Hand-over after my visit to a group of hospital and clinic laboratories.

They stain blood smears by hand. It ties up a technician, and no two smears look alike. They want a bench machine that stains, buffers, rinses and dries smears on glass slides, one after another. We expect to sell 400 a year. It is a mid-priced laboratory instrument: even results matter more than the last saving.

**Work**
- At least 50 slides an hour. Load 15 at once and walk away; 60 finished slides can wait inside.
- Slides are ISO 8037: 75 to 76.2 x 25 to 26 x 1 to 1.2 mm. The smear lies within the middle 35 mm of the length.
- Recipe: 1.5 minutes or more in stain, then buffer at two to three times the stain's volume for 3 minutes or more, then a rinse of about 1 mL, then dry. All liquids together: 2 mL a slide at most.
- The laboratory sets each volume itself, but nobody should change one by accident.

**Reagents**
- They come in a carton 390 x 70 x 93 mm, up to 2 kg, with three openings on its centre line, 88, 163 and 238 mm from one end. Warn before it runs dry.
- Hold the waste of 800 slides.
- Staff flush the liquid path with methanol, and change its wearing parts without tools. No control may need more than 50 N.

**Place**
- 550 mm wide and 520 mm deep, against a wall, under a shelf 450 mm above the bench. It is refilled where it stands.
- One person carries it: 16 kg at most, empty.
- Benches are out of level by up to 5 mm in a metre.
- 18 to 30 °C indoors, with splashes of stain.
- Mains 100 to 230 V through a standard IEC C14 cord; safety to IEC 61010-1.

The designer's answer:

**Two millilitres a slide**

The liquid budget decides the layout. A fresh bath only 10 mm deep over one slide takes 25 x 75 x 10 mm, or 19 mL. A shared bath ages and carries cells from slide to slide. A puddle 1 mm deep on a face-up slide is 1.9 mL for each liquid. So I turn the smear face down over a flat platen and let a thin film fill the gap. With a gap of 0.2 mm and a wetted strip 42 mm wide, the film under a slide is 25 x 42 x 0.2 = 0.21 mL.

I plan doses of 0.16 mL stain, 0.41 mL buffer and 1.0 mL rinse: 1.57 mL in all, with stain to buffer at 1 : 2.6. The stain dose is less than a full film and relies on liquid already on the platen. If that proves thin, the budget has room for more.

The platen is black acetal, 12 mm thick, which stands methanol. Its rails carry the glass, and its island lies 0.2 mm lower. Both are milled in one set-up, because that small step is the whole function. Troughs round the island deepen from 4 to 7 mm toward an 8 mm drain hole.

**Moving and storing slides**

I choose one slide a minute. Slides lying flat need a pitch above 26 mm; I take 32, so they travel at 32 mm/min. The stain inlet is 66 mm before the buffer inlet, and the rinse ridge starts 117.5 mm after that. That gives 2.1 and 3.7 minutes.

A belt has one pitch. Fifteen waiting slides at 32 mm would take 480 mm, more than the 434 mm inside the body, so a belt needs a separate feeder. Two contra-rotating screws of opposite hand can change pitch along their length. The loading worms have a 4 mm lead over 92 mm, and slides stand upright in their grooves. Then the lead opens to 32 mm, and each slide tips onto the rails and is pushed along.

The grooves are 2 mm wide and 77.4 mm apart between bottoms. A 75 mm slide that drifts against one root still laps the other flight by 4.7 - 2.4 = 2.3 mm while it stands, and by 2.0 mm once it lies flat, below the screws' axes. Where worm meets conveyor screw, the screw's ridge laps 0.8 mm into a recess in the worm's, so that its tip passes behind the slide. The screws are turned and helix-cut from 6061 aluminium and anodised.

One 1 rpm gear motor drives both screws through 36-tooth brass gears. It can give 1.5 Nm, which is 94 N at the 16 mm radius of a flight: too much for glass or a finger. A slip clutch on the motor's gear, set to 0.15 Nm, cuts that to 9 N at the rim. The push along a screw is greater: before friction, 2π x 0.15 Nm gives up to 29 N over the 32 mm lead and 236 N over the 4 mm lead. So the loading worms need a finger guard, which isn't drawn yet, and the clutch's setting must be worked out again with friction, then tested. It sits ahead of both screws, so a jam does not put them out of step.

Past the rinse, a 50 mm fan blows through a nozzle up against the smear. The nozzle is a hollow bend that no simple tool can make, so it is printed in PA12. Then the rails end, and the slide drops into a drawer.

**Three liquids, one lever**

Syringe pumps would need valves and seals in the reagent, all to be flushed. A roller pump wets only its tube. I use three, with silicone tube of 2 mm bore and 4 mm outside. The tube lies at 25.5 mm radius, so a turn sweeps 3.14 x 160 = 0.50 mL; I estimate 0.42 mL after what the rollers displace. At 3.5 rpm the rinse takes about 41 s, inside the minute.

Four rollers stand 90° apart and the track pinches over 96°, so one closes before the last lets go. A sprung acetal arm carries the track. Its spring gives 0.60 N/mm x 17.5 mm = 10.5 N.

To free the tubes, one lever shifts a stainless bar that opens all three arms. Where the load peaks, the arm springs pull 3 x 12.9 N and the bar's own spring 5.4 N, 44 N together. The cam moves the bar 4 mm for 6.9 mm of rise, and the lever's arms are 76 and 60 mm, so the hand needs 44 x 4/6.9 x 76/60 = 32 N before friction. The lever is a 6 mm rod of hardened 420 steel. At its cross-drilled pivot, 1.95 Nm on about 16 mm³ is 120 MPa. Pushed the other way, the lever closes a switch and primes all lines.

Slides lift thin trip wires, and the control board then runs each pump for the time set by its knob. The knobs hide behind a panel that tips out. The carton stands on a sprung tray. With a full carton the tray presses a switch; as the carton empties, the tray rises off it at about 330 g, and a red lamp lights.

**Keeping mains and liquid apart**

The load is 9 W: three pump motors at 2 W, the conveyor at 1.5, the fan at 1.2, and lamps. A bought 30 W, 12 V supply covers it. I put supply and inlet in an earthed aluminium box behind the rear wall, so only 12 V enters the wet body. Bending leaves a relief about 3 mm wide at each of the box's back corners, through which splashed stain or a stray bit of wire could reach the mains, so all four are welded shut. The reliefs against the rear wall are to be filled with silicone sealant once the box is screwed on; the model doesn't have it yet. The cord plugs in at the box's end, within the machine's width.

**Body and processes**

At 400 a year I don't want a mould for a body 470 mm wide, and folded steel has seams where stain would sit. The body is milled PVC plate, grooved and solvent cemented, with 18 mm sides. The floor is screwed on, so the works stay reachable. Board cover, deck and pack tray are laser-cut 5052 aluminium, bent where needed. Moulds are kept for the waste tank, slide drawer, pump caps and knobs. Most pins and the tube fittings are turned stainless. Motors, switches, supply, fan, level vial and most fasteners are bought.

Three feet always stand firm, and the two in front adjust. Bumpers under the rear corners catch the machine if someone leans there.

**Order of assembly**

Cement the walls and sides. Build the pumps on their deck on the bench, drop it in, then fit the lever. Bring the geared screws in from below, then fan and nozzle, then the floor with its partitions. Hang the knob panel. Screw down the platen, thread its tubes and fit the board. Add the power box, seal its corners at the wall and test its earth. Last come tray, pump tubes, cover, lid, tank and drawer.

**Check against the brief**

- Rate: 60 an hour against 50. Met.
- Loading 15: 20 marked places. Met.
- Holding 60: the drawer is about 53 x 123 x 68 mm inside, 0.44 L, and 60 of the largest slides are 0.14 L. How they pile is to be tested.
- Slide sizes: 1.2 mm to spare in length, 0.8 mm in thickness. Met.
- Smear width: 17.5 mm plus 1.4 mm drift, against 21 mm each side. Met.
- Staining times: 2.1 and 3.7 minutes of travel, less the pumps' delay. To be tested.
- Ratio and 2 mL: 1 : 2.6 and 1.57 mL on paper; delivery is to be tested.
- Rinsing, drying and the hand-over from worm to screw: to be tested.
- Volumes safe from accident: met by the closed panel.
- Carton: the tray has 71.5 mm between its flanges for 70, and 400 mm between its screws for 390. Met.
- Low-reagent warning: not shown. One weight can't tell that a single liquid has run dry, so each needs its own level sensor or dose count. The tray's screw is to be set and tested.
- Waste: 800 slides give 1.26 L, or 1.6 L at the full 2 mL, and the tank holds 1.9 L to the brim. Met for the slides; priming and flushing must fit in the rest. Nothing senses a full tank, so overflow remains a risk until a level switch or a slide count gives warning.
- Methanol flush: the path is silicone, 316 steel, acetal and polypropylene, which suit it; how well it clears the platen is to be tested.
- Tool-free tube change, and 50 N: 32 N before friction. Both to be tested.
- Space: 476 mm over the feet against 550, 456 mm deep with the lid open against 520, 402 mm to the top of the lid's swing against 450. Met.
- Refilling in place: the carton passes over the body at 190 + 93 = 283 mm, under the 450 mm shelf. Met.
- Mass: 13.7 kg against 16. Met.
- Level: a front foot needs under 3 mm; it has 4 mm inward and more outward. Met.
- 18 to 30 °C and splashes of stain: to be tested.
- Mains: 100 to 240 V supply, C14 inlet, 1 A fuse. Met. IEC 61010-1 is not met until the loading worms have their finger guard, and is then to be tested.
- Cost: not costed; it needs quotes for 400 a year before release.

Some weak spots remain open. The acrylic lid can craze if wiped with methanol, so its material must change, perhaps to clear PVC. The lever's grip must be unscrewed by hand before the board cover lifts. The prime switch needs an offset screwdriver.

design.py (build123d, millimetres) builds the pieces and their assembly, and ends with product, the parts list, where each made piece names the folder of its shop programs. Part 1 of 4:

FILE: design.py
"""Automated hematology slide stainer. The operator stands at +y; slides travel toward +x."""
from math import acos, atan2, cos, degrees, pi, radians, sin, sqrt, tan

from build123d import *


X, Y, Z = Vector(1, 0, 0), Vector(0, 1, 0), Vector(0, 0, 1)
UP = (Align.CENTER, Align.CENTER, Align.MIN)
CUT = Mode.SUBTRACT

# Body: PVC plates, housed in grooves and solvent cemented, on a screwed aluminium floor
INNER, SIDE_T, DEPTH = 217, 18, 372
BASE_Z, FLOOR_Z, SIDE_Z, TOP_Z = 13, 16, 156, 190
CHEEK_T, CHEEK_Z, CHEEK_Y = 5, 134, 246
TONGUE_Z, CEMENT = 128, 0.1
HOLLOW, GEAR_ROOM = 14, (213, 355, 146.5)  # room for the gears in the drive side
REAR_Y, REAR_T, REAR_TOP, REAR_RABBET = 2, 12, 160, 4
WELL_Y, WELL_T = 93, 10
BULK_Y, BULK_T, BULK_LEDGE, BULK_TOP = 182, 12, 3, 178
BAY_Y, BAY_END, BULK_FACE = WELL_Y + WELL_T, BULK_Y - BULK_LEDGE, BULK_Y + BULK_T
PARTITION_X, PARTITION_T, PARTITION_Y = (151, -82), 12, (222, 359)
FRONT_Y, BIN_TOP, LIP_H = PARTITION_Y[1], 87, 9
RAIL_Y, RAIL_Z, RAIL_T, RAIL_SCREW_Z = (340, 368), (90, 154), 2, 100
FOOT_X, FOOT_Y, FOOT_T, FOOT_TURNS = 221, 338, 5, (-4 * 360, 17 * 360)
REAR_FOOT_Y, TIP_STOP_X, TIP_STOP_H = 24, 185, 10  # it stands on three feet, so that two level it both ways; the stops stay clear of the bench
FEET = [(-FOOT_X, FOOT_Y), (FOOT_X, FOOT_Y), (0, REAR_FOOT_Y)]
WALL_SCREW_X, PARTITION_SCREW_Y, SIDE_SCREW = (-150, 0, 150), (240, 330), (223, 363)
FLOOR_SCREWS = [*[(x, y) for y in (REAR_Y + REAR_T / 2, BAY_END + 7.5) for x in WALL_SCREW_X],
                *[(x, y) for x in PARTITION_X for y in PARTITION_SCREW_Y], (-SIDE_SCREW[0], SIDE_SCREW[1]), SIDE_SCREW]
PILOT = {2.9: 2.3, 3.5: 2.8, 4.2: 3.3}  # for tapping screws
CLEAR = {2.9: 3.4, 3: 3.4, 3.5: 4, 4: 4.5, 4.2: 4.8}
EDGE_BREAK = 0.25  # the chamfer on cut edges that a hand meets

# Lid and piano hinge
LID_T, LID_Y, LID_OPEN = 3, (2, 240), 105
LEAF_T, BARREL, KNUCKLE, KNUCKLES, KNUCKLE_GAP = 1, 2.1, 6.4, 67, 0.4
NOTCH = (BARREL - (BARREL - EDGE_BREAK) * cos(radians(LID_OPEN))) / sin(radians(LID_OPEN))  # from the pin to a leaf's edge between its knuckles
HINGE_Y, HINGE_Z = REAR_Y - LEAF_T + BARREL, 163.5
HINGE_SCREWS = [(x, 155.5) for x in (-203, -100, 0, 100, 203)]
LID_SCREWS = [(x, 8.5) for x in (-192, -63, 63, 192)]

# Power box and the duct that takes its 12 V leads to the body
SHEET = 1.5
BOX_X, BOX_Y, BOX_Z, BOX_FLANGE, FLANGE_HOLE = 153, -65, (27, 140), 9, 3.5
BOX_WALLS, BOX_SEAM, BOX_WELD = (BOX_Y + 2 * SHEET + 0.5, REAR_Y - 2 * SHEET - 0.5), 0.3, 3.4  # welds close the reliefs at the back corners
BOX_SCREWS = [(x, z) for z in (BOX_Z[1] + 5.5, BOX_Z[0] - 5.5) for x in (-100, 100)]
SUPPLY_AT, SUPPLY_SIZE, SUPPLY_HOLES = (11, 79), (127, 76.2, 30), (115.6, 64.8)  # a supply of the standard 3 x 5 in footprint
EARTH_AT, INLET_AT, INLET_BODY, INLET_HOLES = (115, 105), (-31, 98), (27, 47), 40
DUCT_X, DUCT_Y, DUCT_Z, DUCT_SCREW = (-232, -BOX_X - 1.5), -9, (21, 35), (-206, 39.5)
WIRE_HOLE, GROMMET_AT = (-190, 28), (-4.5, 32)

# The inlet's switch, from its pivot: at each pole a sprung plunger in the rocker's stem snaps over the ridge of a blade, and bridges it to a contact
ROCKER_Y, ROCKER_HALF, ROCKER_SWING, POLES = 15, 5.5, 14, (-2.75, 2.75)
TRUNNION_D, TRUNNION_L, STEM_W, STEM_L, CHAMBER_X, CHAMBER_Z = 2, 14, 4.5, 11.5, -5.5, -19
TOGGLE_D, TOGGLE_REACH = 2.5, 14.5  # a plunger, to the centre of its round nose
TOGGLE_SPRING = (0.3, 2.5, 6)  # 1.8 N
BLADE_T, BLADE_SLOPE, BLADE_X, CONTACT_REACH = 0.5, 20, (-1.8, 2.6), 13

# Pump deck; each pump's sizes are taken from its own axis
DECK_Z, DECK_T = 159, 3
DECK_UNDER = DECK_Z - DECK_T
DECK_SCREWS = [(x, WELL_Y + WELL_T / 2) for x in (-189, -49, 25, 203)]
DECK_HOLE_X, DECK_HOLE_Y = 205, (115, 171)
LEVEL_AT, LEVEL_SEAT = (179, 140), 7.5
PUMP_X, PUMP_Y = [-107 + 75 * k for k in range(3)], 136
CAP_D, CAP_Z, CAP_RIM, CAP_H, CAP_WALL = 62, 168.5, 5, 8.5, 2
ROLLER_D, ROLLER_R, ROLLER_Z, ROLLER_H, ROLLER_PIN = 10, 21, 160.5, 7.8, 4
ROTOR_Z, DISC_Z, DISC_T, SET_SCREW_Z = 160, 168.5, 3.5, 164
TUBE_D, TUBE_BORE, TUBE_Z, TUBE_BEND = 4, 2, 164, 8  # the bore gives 0.42 mL a turn
PINCH = 1.5  # between roller and track with the arm on its stop: 0.5 less than the tube's two walls
TRACK_R = ROLLER_R + ROLLER_D / 2 + PINCH
TRACK_END, LEAD_OUT_R = 28, 60  # the track pinches over 96 degrees and then falls away, so that the open arm frees the tube at every roller
TUBE_R = TRACK_R - TUBE_D / 2
TUBE_ENTRY, MOUTH, CUFF_D, CUFF_L = -68, 20, 6.5, 10
ENTRY_AT = Vector(TUBE_R, 0).rotate(Axis.Z, TUBE_ENTRY)
ENTRY_WAY = Y.rotate(Axis.Z, TUBE_ENTRY)
ARM_T, ARM_TAB, ARM_OPEN = 8.6, 21, 8
ARM_PIVOT, ARM_PIN, POST_AT = Vector(12, 36), Vector(26, -27), Vector(-26, -27)
HOOK_Z, HOOK_D, BAR_SPRING_L = 147, 1.8, 45
ARM_SPRING = (0.9, 9, ARM_PIN.X - POST_AT.X - 3)  # wire, outside and fitted length; its 10.5 N keep the tube shut under two rollers
BAR_SPRING = (0.6, 6, BAR_SPRING_L)  # 4 N
NIPPLE_DX, NIPPLE_Z, NIPPLE_D, NIPPLE_BORE, NIPPLE_GRIP = -24, 167.5, 2.5, 1.3, 7.5
SEAT_D, SEAT_TIGHT, NIPPLE_SEAT, COLLAR_D, COLLAR_T = 3, 3.08, 3.5, 5, 1
BARB_L, BARB_STEP, RING_W = 2, 0.2, 1  # a barb's cone, and the ring groove behind it that hose or plastic sinks into
NIPPLE_Y = BULK_FACE - NIPPLE_SEAT
CANNULA_AT, CANNULA_L, CANNULA_BORE, GUARD_T = Vector(0, -81, -18.5), 97.5, 1.5, 1.5  # with its guard on a pack 93 high, the point is at the bottle's floor
SLACK = [(0, -113, -23), (-48, -113, -23), (-48, -70, -23), (-42, -52, -4)]  # the tube's loop on the pack, which lets the cannula be drawn out
CHANNEL_Y, CHANNEL_Z, CHANNEL_T, FEED_Y, FEED_BEND = (222, 262), 95.5, 12, 209, 10  # the platen's tubes pass over the tank in channels
TUBE_CLIP_Z, CHANNEL_D, CLIP_REACH, CLIP_WALL = 124, 5, 10, 1.4  # a new tube slips through clip and channel
MOTOR_D, MOTOR_L, MOTOR_BOSS, MOTOR_HOLES, SHAFT_D, SHAFT_FLAT = 37, 54, 12, 31, 6, 2.5
MOTOR_SCREWS = [Vector(MOTOR_HOLES / 2, 0).rotate(Axis.Z, a) for a in (0, 180)]

# Lever: its tail runs in a guide, and a follower on it works the release bar through a vee cam; guide and bar are greased
LEVER_X, LEVER_D, LEVER_Y, LEVER_Z = 170, 6, 203, 134
LEVER_TAIL, LEVER_NOSE, LEVER_BEND, LEVER_RANGE = (109, 120), (238, 176), 10, (-16, 4)
GRIP_Y, LEVER_SLOT = (226, 264), 5.3
LEVER_THREAD, GRIP_THREAD = 19, 14  # the grip is screwed by hand against a bonded nut, and comes off before the cover
PIVOT_D, BLOCK_HALF, FOLLOWER_D, FOLLOWER_W = 3.1, 16, 13, 5  # the follower is a 686 ball bearing
BAR_T, BAR_Z, BAR_Y, BAR_WIDE, BAR_SLACK, BAR_TRAVEL, CAM_Y = 2, 153.6, (104, 116.8), 122, 2, 10.5, 130
CAM = [(2.4, -6.5), (0, 0), (BAR_SLACK, 2.3), (6, 9.2), (9.7, 17), (9, 22)]  # (shift of the bar, rise of the tail); it locks past the crest
POSTS = [*[(x + POST_AT.X, PUMP_Y + POST_AT.Y) for x in PUMP_X], (-DECK_HOLE_X, DECK_HOLE_Y[0]), (DECK_HOLE_X, DECK_HOLE_Y[0])]
GUIDE_T, LEVER_SCREWS, GUIDE_SCREW_Z, BLOCK_SCREW_Z, BLOCK_WEB = 12, 10, 131, 141, 2
SWITCH_SIZE, SWITCH_HOLES, PLUNGER = (27.8, 15.9, 10.3), [(-11.1, 5.15), (11.1, -5.15)], (9.1, 2.7)  # the standard miniature case
PRIME_AT, PRIME_Y = (LEVER_X - PLUNGER[0], LEVER_TAIL[1] - 17.7), BAY_Y + GUIDE_T + SWITCH_SIZE[2] / 2  # on the guide, whose slot ends its travel at 1.8

# Board cover, lamps and board
COVER_Z, COVER_Y, COVER_LEAN, STEP_Z, STEP_Y, STEP_X, SKIRT_Z = TOP_Z - LID_T, 237.4, 12, 156.3, 256, -84, 130.5
THUMB_SCREWS = [(-190, 170), (190, 170)]
LAMP_X, LAMP_DOWN, LAMP_BODY = (-123, -171), 14, (32, 10, 16)
BOARD_X, BOARD_Z, BOARD_T, SPACER_L = (-94, 144), (145, 181), 1.6, 30
BOARD_Y = BULK_FACE + SPACER_L + BOARD_T
BOARD_SCREWS = [(-88, 150), (7, 167), (138, 150)]
SOCKETS = {"J1": (33, 152), "J2": (58, 152), "J3": (-33, 152), "J4": (85, 152), "J5": (-78, 173), "J7": (-20, 152)}
FINGER_X, FINGER_Z, FINGER_Y, FINGER_TIP = (-70, -8, 110), 152, 252.5, 118.3
SENSOR_AT = (6, 3)  # the middle of a sensing switch's case, from its shaft
SENSOR_HOLES = [(SENSOR_AT[0] + u, SENSOR_AT[1] + v) for u, v in SWITCH_HOLES]
SENSOR_SCREWS = [(x + u, FINGER_Z + v) for x in FINGER_X for u, v in SENSOR_HOLES]
WINDOW = (24, 98, 138, 151)  # for the looms
CLIP_AT = (8, 149)

# Dryer: the blower draws from the pump bay, and a nozzle under the rear rail turns its air up against the smear
FAN_AT, FAN_SIZE, FAN_T, FAN_HOLES, FAN_BORE = (187, 62), 50, 10, 40, 46
FAN_SCREWS = [(FAN_AT[0] + u, FAN_AT[1] + u) for u in (-FAN_HOLES / 2, FAN_HOLES / 2)]  # reached through the drawer's opening
NOZZLE_X, NOZZLE_H, NOZZLE_WALL, NOZZLE_FLANGE = (162, 187), 16.5, 1.5, 2.5
NOZZLE_PATH = [(214.5, 58), (214.5, 97), (242, 97), (258, 109)]

# Transport: the worms' grooves are slide slots, 2 wide and 77.4 between bottoms, for ISO 8037 slides of 75 to 76.2 x 25 to 26 x 1
TRACK_Y, SPIRAL_Z, SPIRAL_APART, SPIRAL_D, ROOT_D = 284, 123, 100, 32, 22.6  # a flat slide that drifts to one root keeps 2 of the other flight
SPIRAL_Y = (TRACK_Y - SPIRAL_APART / 2, TRACK_Y + SPIRAL_APART / 2)
JOINT_X, WORM_L, WORM_LEAD, WORM_RIDGE, SCREW_L, SCREW_LEAD, SCREW_RIDGE = -112, 92, 4, 2, 309, 32, 3  # a slide a minute; it tips forward where the lead opens
SPIGOT_D, SPIGOT_L, JOURNAL_D, TAIL_DEPTH, LOCK_AT = 10, 20, 8, 12, 10
SPIGOT_FLAT, FLAT_L, SLOT_LEAD_IN = 4.5, (7, 14), 0.5  # flats under the set screws of gear and conveyor screw keep the spirals in step
TAIL_BORE = SHAFT_D - 0.03  # an undersize reamer for the dowel
FEATHERS, TRIM_D, TRIM_DEPTH = [(0, -15), (WORM_L, 135)], 8, 1.5
SCREW_FEATHERS = [(0, 0, -5.4), (SCREW_L, 270, 0)]  # (z, turn, offset to the side)
# The conveyor screw's ridge laps into a recess in the worm's, so that its tip passes behind the slide
LAP, LAP_BORE, LAP_ARC, LAP_ROOM = 0.8, 24, 27, 0.1
PLATE_T, PLATE_Y, PLATE_TOP = 8, (198, RAIL_Y[1] - RAIL_T), 148
PLATE_X = -INNER + PLATE_T
PLATE_SCREWS = [(205, 40), (205, 120), (361, 102), (361, 140)]
BUSH_D, BUSH_FLANGE = 14, 4.8
TEETH, GEAR_T, GEAR_L, GEAR_HUB, BACKLASH, GEAR_X = 36, 5, 11, 14, 0.15, -228.3  # module 1
IDLER_Z = SPIRAL_Z - sqrt(TEETH**2 - ((SPIRAL_APART - TEETH) / 2) ** 2)
GEARS = {"motor": (TRACK_Y - TEETH / 2, IDLER_Z - TEETH), "rear idler": (TRACK_Y - TEETH / 2, IDLER_Z),
         "front idler": (TRACK_Y + TEETH / 2, IDLER_Z), "rear spiral": (SPIRAL_Y[0], SPIRAL_Z), "front spiral": (SPIRAL_Y[1], SPIRAL_Z)}
MESHES = [("rear idler", "motor"), ("front idler", "rear idler"), ("rear spiral", "rear idler"), ("front spiral", "front idler")]
# The motor's gear is a slip clutch: a nut on a wave washer is set to 0.15 Nm, which is 9 N at a flight's rim
CLUTCH_D, CLUTCH_L, CLUTCH_FLANGE, WAVE_GAP = 10, 12, (20, 7.5), 0.8
MOUNT_T, MOUNT_SIZE, MOUNT_SCREWS = 3, (68, 44), [(-27, 0), (27, 0)]  # the motor comes out on this plate with its gear
TAIL_T, TAIL_SCREWS = 8, [(-6, -23), (6, -23)]

# Platen; y is taken from the middle of the track
PLATEN_Z, PLATEN_T, PLATEN_X, RAIL_END, FILM = 120, 12, (-204, 157.5), 194, 0.2
PLATEN_UNDER = PLATEN_Z - PLATEN_T
LOAD_HALF, WET_HALF, TROUGH_HALF, ISLAND_HALF, TROUGH_DEPTH = 33, 29, 26.5, 21, 4
TROUGH_X, ISLAND_X, RIDGE_X, PAD_X, PAD_Y = (-83.5, 155.5), (-78, 112), (117.5, 127.5), (132.5, 146), 14
PAD_GROOVES = [PAD_X[0] + 1.75 + 2 * k for k in range(6)]
SUMP_DEPTH, SUMP_END, RAIL_TIP_T, SPOUT_RECESS = 7, 141, 5, (7, 6)  # the troughs fall to the drain
ORIFICE_X, SPOUT_SEAT, DRAIN_AT, DRAIN_D = (-66, 0, 122), PLATEN_T - SPOUT_RECESS[1] - FILM - 0.1, (135, 20), 8
MIX_GROOVES, MIX_W, CROSS_X = [(6, -15, 19), (25.5, -19, 6)], 2.5, -13
SCRIBES, SCRIBE_DEPTH = [JOINT_X - WORM_LEAD * k for k in range(20)], 0.25
PLATEN_SCREWS = [(x, y) for x in (-196, PARTITION_X[0]) for y in (-ISLAND_HALF, ISLAND_HALF)]
SINK_D, SINK = 8.5, 2.5
SLIDE = (25, 75, 1)

# Tip-out volume panel, slide drawer and waste tank
PANEL_X, PANEL_OPEN = (PLATE_X + 0.5, PARTITION_X[1] - PARTITION_T / 2 - 0.5), 40
PANEL_MID, PANEL_HALF = sum(PANEL_X) / 2, (PANEL_X[1] - PANEL_X[0]) / 2
PANEL_Y, PANEL_PIVOT, STOP_R, STOP_ANGLE = FRONT_Y + 1, (351, 24), 24, 100
STOP_AT = (PANEL_PIVOT[0] + STOP_R * cos(radians(STOP_ANGLE)), PANEL_PIVOT[1] + STOP_R * sin(radians(STOP_ANGLE)))
ROD_L, ROD_GROOVES, CLIP_GROOVE = 140, (14.25, 130.05), (3.2, 0.7)  # for DIN 6799 clips inside the panel's cheeks
CATCH_SIZE, CATCH_Z, MAGNET = (11, 12, 12), 79, (6, 3)  # a magnet holds the steel panel shut
DIAL_Z, KNOB_Y, KNOB_PITCH, KNOB_H, KNOB_TURN, TICKS = 64, 342, 38, 18, 135, 13
KNOB_FLAT, KNOB_SCREW_Z, POT_LUG = 1.5, 9, 7.8
KNOB_X = [-KNOB_PITCH, 0, KNOB_PITCH]
STUDS = [(-KNOB_PITCH / 2, 52), (KNOB_PITCH / 2, 52)]
BIN_WALL, DRAFT, TANK_L, DRAWER_L = 2.5, 1, 133, 125
TANK_X, DRAWER_X = (-75, 144), (158, 216)

# Tray under the reagent pack, which stands between its flanges and posts. It lifts off the switch under its middle at about 330 g, which a screw sets
TRAY_Z, TRAY_Y, TRAY_X, TRAY_SINK = 43, (17.5, 92), 213, 3.5
TRAY_MID, PACK_AT, TRIP_GAP = sum(TRAY_Y) / 2, (-PLUNGER[0], 24.5), 1.6
TRIP_AT = Vector(0, TRAY_MID, PACK_AT[1] + SWITCH_SIZE[1] / 2 + PLUNGER[1] + TRIP_GAP)
SEAT_Y, SEAT_T = TRAY_MID - SWITCH_SIZE[2] / 2, 12
SEAT_SCREWS = [(PACK_AT[0] + u, SEAT_Y - SEAT_T / 2) for u in (-5, 5)]
TRAY_SPRING = (0.4, 6.4, TRAY_Z - SHEET - FLOOR_Z)
TRAY_POSTS = [(x, TRAY_MID + y) for x in (-203, 203) for y in (-23.5, 23.5)]
TRAY_STOPS = [(x, TRAY_MID) for x in (-90, 90)]  # they bear the push on a cannula

# Tie mounts of the looms: host, place, the way that the mount faces and the way of the loom
TIE_MOUNTS = {
    "pumps 1": ("Deck-1", (82, 156, DECK_UNDER), -Z, Y), "pumps 2": ("Deck-1", (0, 164, DECK_UNDER), -Z, X), "pumps 3": ("Deck-1", (-70, 164, DECK_UNDER), -Z, X),
    "lever": ("Bulkhead-1", (92, BAY_END, 118), -Y, Z), "front 1": ("Bulkhead-1", (-33, BULK_FACE, 118), Y, Z), "front 2": ("Bulkhead-1", (-100, BULK_FACE, 55), Y, X),
    "front 3": ("Partition-2", (PARTITION_X[1] - PARTITION_T / 2, 268, 40), -X, Y), "panel": ("Dial plate-1", (PANEL_MID + KNOB_PITCH / 2, 332, DIAL_Z - SHEET), -Z, Y),
    "base 1": ("Well wall-1", (-60, BAY_Y, 85), Y, X), "base 2": ("Well wall-1", (-160, BAY_Y, 30), Y, X),
    "box 1": ("Power box-1", (-100, -12, BOX_Z[0] + SHEET), Z, X), "box 2": ("Power box-1", (45, -12, BOX_Z[0] + SHEET), Z, X),
    "fan": ("Bulkhead-1", (135, BULK_FACE, 112), Y, Z)}
# Under the reagent pack, where spilt stain collects, the loom is tied to screwed anchors
TIE_ANCHORS = {"base 3": ("Floor-1", (WIRE_HOLE[0], 48, FLOOR_Z), Z, Y), "base 4": ("Floor-1", (-100, 70, FLOOR_Z), Z, X)}
ANCHOR_REACH, ANCHOR_T = 8, 1.5
ANCHOR_SCREWS = [Vector(p[:2]) + ANCHOR_REACH * along for _, p, _, along in TIE_ANCHORS.values()]


def aim(point, way):
    """A place whose z axis points along way."""
    return Plane(point, z_dir=way).location


def span(u0, u1, v0, v1, radius=0, mode=Mode.ADD):
    """A rectangle between bounds, in the open sketch."""
    w, h = u1 - u0, v1 - v0
    with Locations(((u0 + u1) / 2, (v0 + v1) / 2)):
        if not radius:
            Rectangle(w, h, mode=mode)
        elif 2 * radius > min(w, h) - 0.01:
            SlotOverall(max(w, h), min(w, h), rotation=90 * (h > w), mode=mode)
        else:
            RectangleRounded(w, h, radius, mode=mode)


def block(x0, x1, y0, y1, z0, z1, mode=Mode.ADD):
    with Locations((min(x0, x1), min(y0, y1), min(z0, z1))):
        Box(abs(x1 - x0), abs(y1 - y0), abs(z1 - z0), align=Align.MIN, mode=mode)


def holes(points, way, d, depth):
    with Locations(*[aim(p, way) for p in points]):
        Cylinder(d / 2, depth, align=UP, mode=CUT)


def countersinks(points, way, d, head):
    with Locations(*[aim(p, way) for p in points]):
        Cone(head / 2, d / 2, (head - d) / 2, align=UP, mode=CUT)


def circles(points, d):
    with Locations(*points):
        Circle(d / 2, mode=CUT)


def turned(*profile):
    """Revolves (radius, z) points about z."""
    with BuildSketch(Plane.XZ) as section:
        Polygon(*profile, align=None)
    revolve(section.sketch, Axis.Z)


def fold(plane, t, start, end, *points):
    """A bent strip from start to end along the plane's normal; points lie on its middle, the inner radius is t."""
    with BuildSketch(plane.offset(start)) as section:
        with BuildLine():
            FilletPolyline(*points, radius=1.5 * t)
        trace(line_width=t)
    extrude(section.sketch, end - start, dir=plane.z_dir)


def make_sleeve(d, bore, length):
    with BuildPart() as sleeve:
        Cylinder(d / 2, length, align=UP)
        if bore:
            Cylinder(bore / 2, length, align=UP, mode=CUT)
    return sleeve.part


def make_hose(path):
    with BuildPart() as hose:
        with BuildSketch(Plane(path @ 0, z_dir=path % 0)):
            Circle(TUBE_D / 2)
            Circle(TUBE_BORE / 2, mode=CUT)
        sweep(path=path)
    return hose.part


def swung(point, about, angle):
    return Vector(about) + (Vector(point) - Vector(about)).rotate(Axis.Z, angle)


# ---- Body

def make_side(hand):
    """Side wall with its inner face on x = 0; hand is -1 at the drive, 1 at the drawer."""
    with BuildPart() as side:
        block(0, hand * SIDE_T, 0, DEPTH, BASE_Z, SIDE_Z)
        with BuildSketch(Plane.YZ):
            span(-10, CHEEK_Y, CHEEK_Z, TOP_Z, 4)
            for y0, y1 in ((REAR_Y + REAR_RABBET, REAR_Y + REAR_T), (WELL_Y, BAY_Y), (BAY_END, BULK_FACE)):
                span(y0 - CEMENT, y1 + CEMENT, 0, SIDE_Z)
        extrude(amount=hand * CHEEK_T, mode=CUT)
        with BuildSketch(Plane.YZ):
            span(0, DEPTH, 0, FLOOR_Z)
            if hand < 0:
                span(*GEAR_ROOM[:2], 0, GEAR_ROOM[2], 8)
            else:
                span(FOOT_Y - 8, FOOT_Y + 8, 0, 34, 6)
        extrude(amount=hand * HOLLOW, mode=CUT)
        pilots = PLATE_SCREWS if hand < 0 else [(y + dy, SPIRAL_Z + dz) for y in SPIRAL_Y for dy, dz in TAIL_SCREWS]
        holes([(0, y, z) for y, z in pilots], hand * X, PILOT[3.5], 13)
        holes([(hand * (SIDE_SCREW[0] - INNER), SIDE_SCREW[1], FLOOR_Z)], Z, PILOT[3.5], 18)
    return side.part


def make_cheek():
    with BuildPart() as cheek:
        with BuildSketch(Plane.YZ):
            nose = CHEEK_Y - CEMENT
            Polygon((0, CHEEK_Z), (nose, CHEEK_Z), (nose, SIDE_Z), (nose - (TOP_Z - SIDE_Z) * tan(radians(COVER_LEAN)), TOP_Z), (0, TOP_Z), align=None)
            circles([GEARS["rear spiral"]], TEETH + 5)  # clears the gear
        extrude(amount=CHEEK_T)
    return cheek.part


def wall(y0, y1, top):
    """A cross wall with a tongue at each end."""
    with BuildSketch(Plane.XZ.offset(-y1)) as outline:
        span(-INNER, INNER, FLOOR_Z, top)
        span(-INNER - CHEEK_T + CEMENT, INNER + CHEEK_T - CEMENT, FLOOR_Z, TONGUE_Z)
        fillet([v for v in outline.vertices() if abs(v.X) == INNER and v.Y == TONGUE_Z], 4.2)
    extrude(outline.sketch, y1 - y0)


def make_rear_wall():
    with BuildPart() as rear:
        wall(0, REAR_T, REAR_TOP)
        for hand in (-1, 1):
            block(hand * INNER, hand * (INNER + CHEEK_T), 0, REAR_RABBET, 0, REAR_TOP, CUT)
        holes([(x, 0, z) for x, z in HINGE_SCREWS], Y, PILOT[4.2], 9.5)
        holes([(x, 0, z) for x, z in (*BOX_SCREWS, DUCT_SCREW)], Y, PILOT[2.9], 9.5)
        holes([(WIRE_HOLE[0], 0, WIRE_HOLE[1])], Y, 10, REAR_T)
        holes([(x, REAR_T / 2, FLOOR_Z) for x in WALL_SCREW_X], Z, PILOT[3.5], 18)
    return rear.part


def make_well_wall():
    with BuildPart() as well:
        wall(0, WELL_T, DECK_UNDER)
        holes([(WIRE_HOLE[0], 0, WIRE_HOLE[1])], Y, 12, WELL_T)
        holes([(CLIP_AT[0], 0, CLIP_AT[1])], Y, CLEAR[4], WELL_T)
        holes([(LEVER_X + u, 0, GUIDE_SCREW_Z) for u in (-LEVER_SCREWS, LEVER_SCREWS)], Y, PILOT[3.5], WELL_T)
        holes([(x, WELL_T / 2, DECK_UNDER) for x, _ in DECK_SCREWS], -Z, PILOT[4.2], 12)
    return well.part


def make_bulkhead():
    """The wall between pumps and track, with its rear face on y = 0 and a ledge for the deck."""
    with BuildPart() as bulkhead:
        wall(-BULK_LEDGE, BULK_T, BULK_TOP)
        block(-INNER, INNER, -BULK_LEDGE, 0, DECK_UNDER, BULK_TOP, CUT)
        with BuildSketch(Plane.XZ.offset(BULK_LEDGE)):
            span(*WINDOW, 4.5)
            span(LEVER_X - 7.5, LEVER_X + 7.5, LEVER_TAIL[1] - 8, LEVER_TAIL[1] + 12, 7.5)
            with Locations(FAN_AT):
                Circle(FAN_BORE / 2)
        extrude(amount=-BULK_T - BULK_LEDGE, mode=CUT)
        back = lambda points: [(x, -BULK_LEDGE, z) for x, z in points]
        through, nipples = BULK_T + BULK_LEDGE, [(x + NIPPLE_DX, NIPPLE_Z) for x in PUMP_X]
        screws = [(LEVER_X + u, BLOCK_SCREW_Z) for u in (-LEVER_SCREWS, LEVER_SCREWS)]
        holes(back(nipples), Y, 8, through - NIPPLE_SEAT)
        holes(back(nipples), Y, SEAT_D, through)
        holes(back(THUMB_SCREWS), Y, 5, through)
        holes(back(BOARD_SCREWS), Y, CLEAR[3], through)
        holes(back(screws), Y, CLEAR[3.5], through)
        holes(back([p for p in BOARD_SCREWS + screws if p[1] < DECK_UNDER]), Y, 8, BULK_LEDGE)
        holes(back(FAN_SCREWS), Y, PILOT[3.5], through)
        holes(back([(x - CLIP_REACH, TUBE_CLIP_Z) for x, _ in nipples]), Y, PILOT[4.2], through)
        holes([(x, y - BULK_Y, FLOOR_Z) for x, y in FLOOR_SCREWS[3:6]], Z, PILOT[3.5], 18)
    return bulkhead.part


def make_partition():
    """Carries the platen and the front rail, and guides tank and drawer."""
    with BuildPart() as partition:
        with BuildSketch(Plane.YZ) as outline:
            span(*PARTITION_Y, FLOOR_Z, PLATEN_UNDER)
            span(SPIRAL_Y[1] + SPIRAL_D / 2 + 3, PLATE_Y[1], BIN_TOP + 5, RAIL_Z[1] - RAIL_T)
            fillet([v for v in outline.vertices() if (v.Y == PLATEN_UNDER and v.X > TRACK_Y) or (v.X, v.Y) == (FRONT_Y, BIN_TOP + 5)], 4.2)
            circles([PANEL_PIVOT], 4.1)
            circles([STOP_AT], PILOT[4.2])
            circles([(y, SPIRAL_Z) for y in SPIRAL_Y], SPIRAL_D + 3)
        extrude(amount=PARTITION_T / 2, both=True)
        countersinks([(PARTITION_T / 2, *STOP_AT)], -X, PILOT[4.2], 8.2)
        holes([(0, y, FLOOR_Z) for y in PARTITION_SCREW_Y], Z, PILOT[3.5], 18)
        holes([(0, TRACK_Y + y, PLATEN_UNDER) for _, y in PLATEN_SCREWS[2:]], -Z, PILOT[3.5], 13)
        holes([(0, PLATE_Y[1], RAIL_SCREW_Z)], -Y, PILOT[2.9], 9.5)
    return partition.part


def make_floor():
    edge = INNER + HOLLOW - 0.3
    with BuildPart() as floor:
        with BuildSketch():
            span(-edge, edge, REAR_Y, DEPTH - 2)
            span(PLATE_X, INNER, FRONT_Y - 1, DEPTH, mode=CUT)
            span(PLATE_X, PANEL_X[1] + 0.5, 338, DEPTH, mode=CUT)
            circles(FLOOR_SCREWS + SEAT_SCREWS, 4.5)
            circles(TRAY_POSTS + TRAY_STOPS, 4.2)
            circles(FEET, 8.7)
            circles(ANCHOR_SCREWS, CLEAR[3])
            with Locations((-60, PUMP_Y)), GridLocations(14, 1, 8, 1):  # the blower draws past the motors
                SlotOverall(44, 6, rotation=90, mode=CUT)
        extrude(amount=FLOOR_Z - BASE_Z)
    return floor.part


def make_front_rail():
    with BuildPart() as rail:
        with BuildSketch(Plane.YZ) as section:
            span(*RAIL_Y, *RAIL_Z)
            span(RAIL_Y[0], RAIL_Y[1] - RAIL_T, RAIL_Z[0], RAIL_Z[1] - RAIL_T, mode=CUT)
            fillet(section.vertices().group_by(Axis.Y)[-1], 0.8)
        extrude(amount=INNER - 0.5, both=True)
        holes([(x, RAIL_Y[1], RAIL_SCREW_Z) for x in PARTITION_X], -Y, CLEAR[3.5], RAIL_T)
    return rail.part


def make_levelling_foot():
    """Its rim is knurled."""
    with BuildPart() as foot:
        turned((0, 0), (16, 0), (17, 1), (17, FOOT_T - 1), (16, FOOT_T), (2.3, FOOT_T), (2.3, FOOT_T + 2), (3, FOOT_T + 2), (3, 25), (2.3, 25.7), (0, 25.7))
    return foot.part


# ---- Lid

def make_leaf(moving):
    """A leaf of the piano hinge about its pin. The chamfered edges between the knuckles stop the lid."""
    half, out = KNUCKLES * KNUCKLE / 2, 1 if moving else -1
    mid, top = BARREL - LEAF_T / 2, COVER_Z - HINGE_Z
    with BuildPart() as leaf:
        if moving:
            fold(Plane.YZ, LEAF_T, -half, half, (-mid, NOTCH), (-mid, top - LEAF_T / 2), (12, top - LEAF_T / 2))
            holes([(x, y - HINGE_Y, top) for x, y in LID_SCREWS], -Z, CLEAR[3], LEAF_T)
        else:
            block(-half, half, -BARREL, LEAF_T - BARREL, -13.5, -NOTCH)
            holes([(x, -BARREL, z - HINGE_Z) for x, z in HINGE_SCREWS], Y, CLEAR[4.2], LEAF_T)
        chamfer(leaf.edges().filter_by(Axis.X).sort_by_distance((0, -BARREL, 0))[0], EDGE_BREAK)
        with BuildSketch(Plane.YZ) as curl:
            Circle(BARREL)
            Circle(BARREL - LEAF_T, mode=CUT)
            span(-BARREL, 0, *sorted((0, out * BARREL)), mode=CUT)
            span(-BARREL, LEAF_T - BARREL, *sorted((0, out * (NOTCH + EDGE_BREAK))))
        knuckle = extrude(amount=(KNUCKLE - KNUCKLE_GAP) / 2, both=True, mode=Mode.PRIVATE)
        with GridLocations(2 * KNUCKLE, 1, KNUCKLES // 2 + (not moving), 1):
            add(knuckle)
    return leaf.part


def make_hinge_pin():
    return make_sleeve(2, 0, 2 * INNER - 1)


def make_lid():
    with BuildPart() as lid:
        with BuildSketch():
            span(0.7 - INNER, INNER - 0.7, *LID_Y, 1)
            circles(LID_SCREWS, 4)
        extrude(amount=LID_T)
    return lid.part


# ---- Power box

def make_power_box():
    t, (z0, z1) = SHEET, BOX_Z
    back, face, end = BOX_Y + t / 2, REAR_Y - t / 2, BOX_X - t / 2
    with BuildPart() as box:
        fold(Plane.YZ, t, 2 * t - BOX_X, BOX_X - 2 * t, (face, z1 + BOX_FLANGE), (face, z1 - t / 2), (back, z1 - t / 2),
             (back, z0 + t / 2), (face, z0 + t / 2), (face, z0 - BOX_FLANGE))
        fold(Plane.XY, t, z0 + 2 * t, z1 - 2 * t, (-BOX_X - BOX_FLANGE + 1, face), (-end, face), (-end, back),
             (end, back), (end, face), (BOX_X + BOX_FLANGE - 1, face))
        fold(Plane.YZ, t, -BOX_X, BOX_X, (face, z1 + BOX_FLANGE), (face, z1 - t / 2), (BOX_WALLS[0], z1 - t / 2))  # the top laps the ends and sheds spills
        block(-BOX_X, BOX_X, *BOX_WALLS, z0, z0 + t)
        for x in (-BOX_X, BOX_X - t):
            block(x, x + t, *BOX_WALLS, z0 + t + BOX_SEAM, z1 - t - BOX_SEAM)
        with Locations(*[(x, BOX_Y + 2 * t, z) for x in (2 * t - BOX_X, BOX_X - 2 * t) for z in (z0 + 2 * t, z1 - 2 * t)]):
            Box(BOX_WELD, BOX_WELD, BOX_WELD)  # stays within the bends' outer radius
        block(-BOX_X - BOX_FLANGE, t - BOX_X, DUCT_Y + 1, REAR_Y, z0 + t, DUCT_Z[1] + 1, CUT)
        holes([(x, REAR_Y, z) for x, z in BOX_SCREWS], -Y, FLANGE_HOLE, t)
        holes(supply_screws(), Y, CLEAR[3], t)
        holes([(EARTH_AT[0], BOX_Y, EARTH_AT[1])], Y, CLEAR[4], t)
        with BuildSketch(Plane.YZ.offset(BOX_X)):
            with Locations(INLET_AT):
                Rectangle(INLET_BODY[0] + 0.6, INLET_BODY[1] + 0.6)
                with GridLocations(INLET_HOLES, 1, 2, 1):
                    Circle(CLEAR[3] / 2)
        extrude(amount=-t, mode=CUT)
    return box.part


def supply_screws():
    return [(SUPPLY_AT[0] + u * SUPPLY_HOLES[0], BOX_Y, SUPPLY_AT[1] + v * SUPPLY_HOLES[1]) for u in (-0.5, 0.5) for v in (-0.5, 0.5)]


def make_duct():
    t, (z0, z1) = 1, DUCT_Z
    with BuildPart() as duct:
        fold(Plane.YZ, t, *DUCT_X, (REAR_Y - t / 2, z1 + 8), (REAR_Y - t / 2, z1 - t / 2), (DUCT_Y + t / 2, z1 - t / 2),
             (DUCT_Y + t / 2, z0 + t / 2), (-0.5, z0 + t / 2))
        for x0, x1 in ((DUCT_X[0], 4 - INNER), (-BOX_X - BOX_FLANGE, DUCT_X[1])):
            block(x0, x1, -0.5, REAR_Y, z0, z1 + 8, CUT)
        holes([(DUCT_SCREW[0], REAR_Y, DUCT_SCREW[1])], -Y, CLEAR[2.9], t)
    return duct.part


# ---- Pumps

def arm_pin_open():
    return swung(ARM_PIN, ARM_PIVOT, ARM_OPEN)


def make_deck():
    pumps = [Vector(x, PUMP_Y) for x in PUMP_X]
    with BuildPart() as deck:
        with BuildSketch():
            span(0.5 - INNER, INNER - 0.5, WELL_Y, BULK_Y - 0.3)
            circles(pumps, MOTOR_BOSS + 0.3)
            circles([p + s for p in pumps for s in MOTOR_SCREWS] + [LEVEL_AT], CLEAR[3])
            circles([p + ARM_PIVOT for p in pumps], 4.2)
            circles(POSTS + [(x, DECK_HOLE_Y[1]) for x in (-DECK_HOLE_X, DECK_HOLE_X)], 4)
            circles(DECK_SCREWS, 4.5)
            for p in pumps:  # the slot's ends stop the arm
                stroke = arm_pin_open() - ARM_PIN
                with Locations(p + ARM_PIN + stroke / 2):
                    SlotOverall(stroke.length + 3, 3.6, rotation=degrees(atan2(stroke.Y, stroke.X)), mode=CUT)
        extrude(amount=-DECK_T)
        countersinks([p + s for p in pumps for s in MOTOR_SCREWS], -Z, CLEAR[3], 6.8)
        countersinks(DECK_SCREWS, -Z, 4.5, 8.2)
    return deck.part


def roller_places():
    return [Vector(ROLLER_R, 0).rotate(Axis.Z, 45 + 90 * k) for k in range(4)]


def make_rotor():
    """Stands on z = 0; the cap seats on its shoulder."""
    disc, seat = DISC_Z - ROTOR_Z, CAP_Z + CAP_H - CAP_WALL - ROTOR_Z
    with BuildPart() as rotor:
        turned((SHAFT_D / 2, 0), (7, 0), (7, disc), (25, disc), (25, disc + DISC_T), (8, disc + DISC_T), (8, seat), (4, seat),
               (4, seat + 1.7), (2.5, seat + 1.7), (2.5, disc), (SHAFT_D / 2, disc))
        holes([p + disc * Z for p in roller_places()], Z, 3, DISC_T)
        holes([(0, 0, SET_SCREW_Z - ROTOR_Z)], X, 3, 7)
    return rotor.part


def make_roller_pin():
    """z = 0 is the underside of the rotor's disc, in which its knurled end is pressed."""
    r, low = ROLLER_PIN / 2 - 0.03, ROLLER_Z - DISC_Z
    with BuildPart() as pin:
        turned((0, low - 0.9), (3, low - 0.9), (3, low), (r, low), (r, 0), (1.512, 0), (1.512, DISC_T - 0.5), (1.2, DISC_T - 0.2), (0, DISC_T - 0.2))
    return pin.part


def make_roller():
    return make_sleeve(ROLLER_D, ROLLER_PIN, ROLLER_H)


def make_pump_cap():
    r, lean = CAP_D / 2, CAP_RIM * tan(radians(2))
    with BuildPart() as cap:
        turned((r - CAP_WALL, 0), (r, 0), (r - lean, CAP_RIM), (13, CAP_H), (4.15, CAP_H), (4.1, CAP_H - CAP_WALL),
               (13, CAP_H - CAP_WALL), (r - CAP_WALL - lean, CAP_RIM - CAP_WALL + 0.3))
        fillet(cap.edges().filter_by(GeomType.CIRCLE).filter_by_position(Axis.Z, CAP_RIM, CAP_RIM), 1)
    return cap.part


def make_cap_screw():
    with BuildPart() as screw:
        turned((0, -7.5), (2, -7.5), (2.5, -7), (2.5, -1.5), (1.9, -1.5), (1.9, 0), (12, 0), (12, 3), (11.5, 3.5), (0, 3.5))
        block(-12, 12, -0.5, 0.5, 2.5, 3.5, CUT)
    return screw.part


def make_pump_arm():
    mouth, across = ENTRY_AT - MOUTH * ENTRY_WAY, ENTRY_WAY.rotate(Axis.Z, 90)
    with BuildPart() as arm:
        with BuildSketch() as outline:
            Polygon(mouth - 4.8 * across, (37, -36), (37, 18), (17, 42), (6, 42), (6, 31), (13, 20), mouth + 12 * across, align=None)
            fillet([v for v in outline.vertices() if v.Y == 18], 30)
            fillet([v for v in outline.vertices() if v.Y == 42], 4)
            Circle(TRACK_R, mode=CUT)
            with BuildLine():
                lead_out = JernArc(Vector(TRACK_R, 0).rotate(Axis.Z, TRACK_END), Y.rotate(Axis.Z, TRACK_END), LEAD_OUT_R, 30)
                Polyline(lead_out @ 1, (0, 0), lead_out @ 0)
            make_face(mode=CUT)
            circles([ARM_PIVOT], 4.3)
            circles([ARM_PIN], 2.9)
        extrude(amount=ARM_T)
        block(33.5, 37, -36, -24, ARM_T, ARM_TAB)
        holes([mouth + 0.15 * across + (TUBE_Z - DECK_Z) * Z], ENTRY_WAY, TUBE_D + 0.2, MOUTH)
    return arm.part


def hook_groove():
    """The end of a pin that takes a spring's hook; z = 0 is the top of the deck."""
    z = HOOK_Z - DECK_Z
    return [(0, z - 2.5), (1.5, z - 2.5), (1.5, z - 0.75), (HOOK_D / 2, z - 0.75), (HOOK_D / 2, z + 0.75), (1.5, z + 0.75)]


def make_arm_pin():
    """Knurled where it is pressed into the arm."""
    with BuildPart() as pin:
        turned(*hook_groove(), (1.5, ARM_T - 0.3), (1.2, ARM_T), (0, ARM_T))
    return pin.part


def make_post():
    """Pressed into the deck; it guides the release bar on its collar, and anchors a spring."""
    collar = BAR_Z - DECK_Z
    with BuildPart() as post:
        turned(*hook_groove(), (1.5, collar - 1), (4, collar - 1), (4, collar), (2.5, collar), (2.5, -DECK_T), (2.02, -DECK_T), (2.02, -0.4), (1.7, -0.1), (0, -0.1))
    return post.part


def make_pump_tube():
    """From the cannula through the arm, round the rollers and on to the nipple. Its cuff bears on the arm, so that the rollers can't drag it through."""
    top = CANNULA_AT + 15 * Z
    rise, reach = NIPPLE_Z - TUBE_Z, NIPPLE_Y - COLLAR_T - PUMP_Y
    with BuildLine() as path:
        FilletPolyline(CANNULA_AT - NIPPLE_GRIP * Z, top, *SLACK, ENTRY_AT - 36 * ENTRY_WAY, ENTRY_AT, radius=TUBE_BEND)
        CenterArc((0, 0), TUBE_R, TUBE_ENTRY, 90 - TUBE_ENTRY)
        FilletPolyline((0, TUBE_R), (NIPPLE_DX, TUBE_R), (NIPPLE_DX, 43, rise), (NIPPLE_DX, reach, rise), radius=TUBE_BEND)
    with BuildPart() as tube:
        add(make_hose(path.wire()))
        with Locations(aim(ENTRY_AT - MOUTH * ENTRY_WAY, -ENTRY_WAY)):
            add(make_sleeve(CUFF_D, TUBE_D - 1, CUFF_L))
    return tube.part


def make_platen_tube(k):
    """From the nipple behind the board, through a clip and a channel, to the spout under the platen."""
    x, end, clip = PUMP_X[k] + NIPPLE_DX, ORIFICE_X[k], BULK_FACE + CHANNEL_D / 2 + CLIP_WALL
    with BuildLine() as path:
        FilletPolyline((x, BULK_FACE, NIPPLE_Z), (x, BULK_FACE + NIPPLE_GRIP + 2 * FEED_BEND, NIPPLE_Z), (x, clip, TUBE_CLIP_Z + 8), (x, clip, TUBE_CLIP_Z - 8),
                       (x, FEED_Y, CHANNEL_Z), (end, FEED_Y, CHANNEL_Z), (end, TRACK_Y, CHANNEL_Z),
                       (end, TRACK_Y, PLATEN_UNDER + SPOUT_RECESS[1] - COLLAR_T), radius=FEED_BEND)
    return make_hose(path.wire())


def make_tube_guide():
    """Cemented between the partitions; its channels keep the tubes off the tank and the rear spiral."""
    half = (PARTITION_X[0] - PARTITION_X[1] - PARTITION_T) / 2
    with BuildPart() as guide:
        Box(2 * half, CHANNEL_Y[1] - CHANNEL_Y[0], CHANNEL_T)
        with Locations(*[aim((x - sum(PARTITION_X) / 2, 0, 0), Y) for x in ORIFICE_X]):
            Hole(CHANNEL_D / 2)
    return guide.part


def make_cannula():
    with BuildPart() as cannula:
        add(make_sleeve(NIPPLE_D, CANNULA_BORE, CANNULA_L + NIPPLE_D).moved(Pos(0, 0, -CANNULA_L - NIPPLE_D)))
        split(bisect_by=Plane((0, 0, -CANNULA_L), z_dir=Z.rotate(Axis.Y, -60)))
    return cannula.part


def ring_groove(r, z, way=1):
    return [(r, z), (r - BARB_STEP, z), (r - BARB_STEP, z + way * RING_W), (r, z + way * RING_W)]

def make_fitting(seat, stem):
    """A barbed stem for the tube under a collar, a ringed seat that is pressed in from z = 0, and perhaps a second stem."""
    bore, r, tight, foot = NIPPLE_BORE / 2, NIPPLE_D / 2, SEAT_TIGHT / 2, -COLLAR_T - NIPPLE_GRIP
    barb = lambda tip, way: [(r - BARB_STEP, tip), (r, tip + way * BARB_L / 2), *ring_groove(r, tip + way * BARB_L, way)][::way]
    head = barb(seat + stem, -1) if stem else []
    with BuildPart() as fitting:
        turned((bore, foot), *barb(foot, 1), (r, -COLLAR_T), (COLLAR_D / 2, -COLLAR_T), (COLLAR_D / 2, 0), (tight, 0),
               *ring_groove(tight, (seat - RING_W) / 2), (tight, seat - 0.3), (r, seat), *head, (bore, seat + stem))
    return fitting.part


def make_nipple():
    return make_fitting(NIPPLE_SEAT, NIPPLE_GRIP)


def make_spout():
    return make_fitting(SPOUT_SEAT, 0)


def make_guard():
    return make_sleeve(12, NIPPLE_D + 0.1, GUARD_T)  # soft soldered, so that the cannula stays hard drawn


def make_level_housing():
    with BuildPart() as housing:
        turned((1.5, 0), (12.5, 0), (12.5, 3), (10.5, 10), (7.55, 10), (7.55, LEVEL_SEAT), (1.5, LEVEL_SEAT))
    return housing.part


# ---- Lever

def make_lever():
    """About its pivot."""
    (y0, z0), (y1, z1) = LEVER_TAIL, LEVER_NOSE
    with BuildPart() as lever:
        with BuildLine() as path:
            FilletPolyline(*[(0, y - LEVER_Y, z - LEVER_Z) for y, z in ((y0, z0), (LEVER_Y, z0), (LEVER_Y, z1), (y1, z1))], radius=LEVER_BEND)
        with BuildSketch(Plane(path.line @ 0, z_dir=Y)):
            Circle(LEVER_D / 2)
        sweep()
        holes([(-LEVER_D, 0, 0)], X, PIVOT_D, 2 * LEVER_D)
    return lever.part


def make_grip():
    length, socket = GRIP_Y[1] - GRIP_Y[0], GRIP_THREAD + 2
    with BuildPart() as grip:
        turned((LEVER_D / 2, 0), (4.6, 0), (5.3, length), (0, length), (0, socket), (LEVER_D / 2, socket))
        fillet(grip.edges().sort_by(Axis.Z)[-1], 2.5)
    return grip.part


def make_lever_block():
    with BuildPart() as clevis:
        with BuildSketch(Plane.XZ):
            span(-BLOCK_HALF, BLOCK_HALF, LEVER_Z - 6, BLOCK_SCREW_Z + 8)
        extrude(amount=-17)
        block(-LEVER_D / 2 - 0.2, LEVER_D / 2 + 0.2, BLOCK_WEB, 17, 0, TOP_Z, CUT)
        holes([(-BLOCK_HALF, LEVER_Y - BULK_FACE, LEVER_Z)], X, PIVOT_D, 2 * BLOCK_HALF)
        holes([(u, 0, BLOCK_SCREW_Z) for u in (-LEVER_SCREWS, LEVER_SCREWS)], Y, PILOT[3.5], 17)
    return clevis.part


def make_lever_guide():
    """Carries the prime switch; the ends of its slot stop the lever."""
    y, z = LEVER_TAIL
    top = swung((y, z + LEVER_D / 2), (LEVER_Y, LEVER_Z), LEVER_RANGE[0]).Y
    low = swung((y, z - LEVER_D / 2), (LEVER_Y, LEVER_Z), LEVER_RANGE[1]).Y
    with BuildPart() as guide:
        with BuildSketch(Plane.XZ):
            span(-26, 16, PRIME_AT[1] - 11.3, 153, 2)
            with Locations((0, (top + low) / 2)):
                SlotOverall(top - low, LEVER_D + 0.3, rotation=90, mode=CUT)
            circles([(u, GUIDE_SCREW_Z) for u in (-LEVER_SCREWS, LEVER_SCREWS)], CLEAR[3.5])
            circles([(PRIME_AT[0] - LEVER_X + u, PRIME_AT[1] + v) for u, v in SWITCH_HOLES], PILOT[2.9])
        extrude(amount=-GUIDE_T)
    return guide.part


def bar_tab_x():
    return -DECK_HOLE_X + HOOK_D / 2 + BAR_SPRING_L


def make_release_bar():
    """Opens the three arms when the lever is down; the vee of its cam centres the lever."""
    t, mid, tab, (y0, y1) = BAR_T, BAR_Z + BAR_T / 2, bar_tab_x(), BAR_Y
    with BuildPart() as bar:
        with BuildSketch(Plane.XY.offset(BAR_Z)):
            span(tab + 2 * t, DECK_HOLE_X + 1, y0, y1)
            span(tab + 2 * t, tab + 20, y0, BAR_WIDE)
            span(PUMP_X[2] + 30, DECK_HOLE_X + 1, y0, BAR_WIDE)
            for x, y in POSTS[:3] + POSTS[4:]:
                span(x - BAR_TRAVEL - 2.5, x + (2.5 if x < DECK_HOLE_X else 10), y - 2.9, y + 2.9, 2.9, CUT)
            for x in PUMP_X:
                span(x + ARM_PIN.X - 1.5 - BAR_SLACK, x + arm_pin_open().X + 3, PUMP_Y + ARM_PIN.Y - 2.4, PUMP_Y + arm_pin_open().Y + 2.4, 0.8, CUT)
        extrude(amount=t)
        fold(Plane.XZ, t, -BAR_WIDE, -y0, (tab + 4 * t, mid), (tab + t / 2, mid), (tab + t / 2, HOOK_Z - 5))
        holes([(tab, DECK_HOLE_Y[0], HOOK_Z - 1)], X, 2.5, t)
        fold(Plane.YZ, t, LEVER_X - 14, LEVER_X + 22, (y1, mid), (CAM_Y - t / 2, mid), (CAM_Y - t / 2, LEVER_TAIL[1] + CAM[0][1] - 2.2))
        path = [Vector(LEVER_X - shift, LEVER_TAIL[1] + rise) for shift, rise in CAM]
        with BuildSketch(Plane.XZ.offset(-CAM_Y)):
            for a, b in zip(path, path[1:]):
                SlotCenterPoint((a + b) / 2, b, FOLLOWER_D)
            Polygon((LEVER_X - 20, 0), (path[0].X, 0), *path, path[-1] + Y * FOLLOWER_D / 2, (LEVER_X - 20, path[-1].Y + FOLLOWER_D / 2), align=None)
        extrude(amount=t, mode=CUT)
    return bar.part


# ---- Board cover

def cover_y(z):
    """The middle of the cover's leaning face at height z."""
    return COVER_Y + (COVER_Z - SHEET / 2 - z) * tan(radians(COVER_LEAN))


def cover_face():
    """The outside of the leaning face, with its origin level with the top."""
    out = Y.rotate(Axis.X, COVER_LEAN)
    return Plane(Vector(0, COVER_Y, COVER_Z - SHEET / 2) + out * SHEET / 2, x_dir=-X, z_dir=out)


def make_cover():
    t, end, top, back = SHEET, INNER - 0.5, COVER_Z - SHEET / 2, BULK_Y - SHEET / 2
    lean, seam = tan(radians(COVER_LEAN)), STEP_Z + 5
    skirt = Plane(Vector(0, STEP_Y, STEP_Z), x_dir=-X, z_dir=cover_face().z_dir)
    with BuildPart() as cover:
        fold(Plane.YZ, t, -end, end, (back, DECK_Z + 0.5), (back, top), (COVER_Y, top), (cover_y(152), 152))
        with BuildSketch(cover_face()):
            span(-end, -STEP_X + 2.5, -50, seam - top)  # with a relief for the step's bend
            span(-PLATE_X - 1, end, -50, 159 - top)
            with Locations(*[(-x, -LAMP_DOWN) for x in LAMP_X]):
                Rectangle(LAMP_BODY[0] + 0.2, LAMP_BODY[1] + 0.2)
        extrude(amount=-t, mode=CUT)
        fold(Plane.YZ, t, STEP_X, end, (cover_y(seam + 2), seam + 2), (cover_y(STEP_Z), STEP_Z), (STEP_Y, STEP_Z), (STEP_Y + (STEP_Z - SKIRT_Z) * lean, SKIRT_Z))
        with BuildSketch(skirt):
            span(-end, -LEVER_X, -50, -21.5)
        extrude(amount=t, both=True, mode=CUT)
        with BuildSketch(cover_face()):
            span(-LEVER_X - LEVER_SLOT, -LEVER_X + LEVER_SLOT, STEP_Z + 3.5 - top, 0)  # ends above the step's bend
        extrude(amount=-t, mode=CUT)
        block(LEVER_X - LEVER_SLOT, LEVER_X + LEVER_SLOT, COVER_Y - LEVER_SLOT, CHEEK_Y, COVER_Z - 5, COVER_Z, CUT)
        with BuildSketch(Plane.XZ.offset(-BULK_Y)):
            span(-150, 90, DECK_Z - 5, 176.5, 1.5)
            for x, z in THUMB_SCREWS:
                span(x - 2.5, x + 2.5, DECK_Z - 5, z + 2.5, 2.5)
        extrude(amount=t, mode=CUT)
    return cover.part


def make_board():
    """Its controller starts each pump after a delay from its trip wire, and runs it for the time that its knob sets."""
    with BuildPart() as board:
        with BuildSketch():
            span(*BOARD_X, *BOARD_Z)
            circles(BOARD_SCREWS + SENSOR_SCREWS, 3.2)
        extrude(amount=BOARD_T)
    return board.part


def make_nozzle():
    face = Plane.XZ.offset(-BULK_FACE - FAN_T)
    start, *bends, end = map(Vector, NOZZLE_PATH)
    with BuildPart() as nozzle:
        with BuildSketch(face):
            with Locations(FAN_AT):
                RectangleRounded(FAN_SIZE, FAN_SIZE, 4)
            circles(FAN_SCREWS, CLEAR[3.5])
        extrude(amount=-NOZZLE_FLANGE)
        for inset, mode in ((0, Mode.ADD), (NOZZLE_WALL, CUT)):
            with Locations(aim(face.from_local_coords(FAN_AT), Y)):
                Cone(FAN_BORE / 2 + NOZZLE_WALL - inset, 16 - inset, 20 - inset, align=UP, mode=mode)
            with BuildSketch(Plane.YZ.offset(NOZZLE_X[0] + inset)):
                with BuildLine():
                    FilletPolyline(start + inset * Y, *bends, end, radius=12)
                trace(line_width=NOZZLE_H - 2 * inset)
            extrude(amount=NOZZLE_X[1] - NOZZLE_X[0] - 2 * inset, dir=X, mode=mode)
    return nozzle.part


# ---- Transport

def flights(length, lead, ridge, left, lead_in=0, lap=0):
    """A spiral along z whose pushing flank crosses z = 0 on the x axis."""
    rim = SPIRAL_D / 2
    with Locations((0, 0, -lap)):
        Cylinder(rim, lap + length, align=UP)
    with BuildLine(mode=Mode.PRIVATE) as turn:
        Helix(lead, lead, rim, lefthand=left)
    with BuildSketch(Plane.XZ) as groove:
        span(ROOT_D / 2, rim + 0.3, 0, lead - ridge)
        if lead_in:
            Polygon((rim - lead_in, 0), (rim + 0.3, -lead_in - 0.3), (rim + 0.3, lead - ridge + lead_in + 0.3), (rim - lead_in, lead - ridge), align=None)
    groove = sweep(groove.sketch, turn.line, is_frenet=True, mode=Mode.PRIVATE)
    with Locations(*[(0, 0, k * lead) for k in range(-2, length // lead + 1)]):
        add(groove, mode=CUT)


def worm_ends():
    """(radius, z) of the loading worm's journal and gear seat, and of its spigot."""
    shoulder, tip = -INNER - JOINT_X + WORM_L, GEAR_X - JOINT_X + WORM_L
    journal, seat, spigot, top = JOURNAL_D / 2 - 0.06, SHAFT_D / 2 - 0.01, SPIGOT_D / 2 - 0.01, WORM_L + SPIGOT_L
    return ([(0, tip), (seat - 0.4, tip), (seat, tip + 0.4), (seat, shoulder - 0.3), (journal - 0.4, shoulder - 0.3), (journal, shoulder + 0.1), (journal, 0), (0, 0)],
            [(0, WORM_L), (spigot, WORM_L), (spigot, top - 0.5), (spigot - 0.5, top), (0, top)])


def feather_arc(start, left, angle=60):
    with BuildLine(mode=Mode.PRIVATE) as arc:
        CenterArc((0, 0), (ROOT_D + TRIM_D) / 2 + 0.05, -start - angle if left else start, angle)
    return arc.edge()
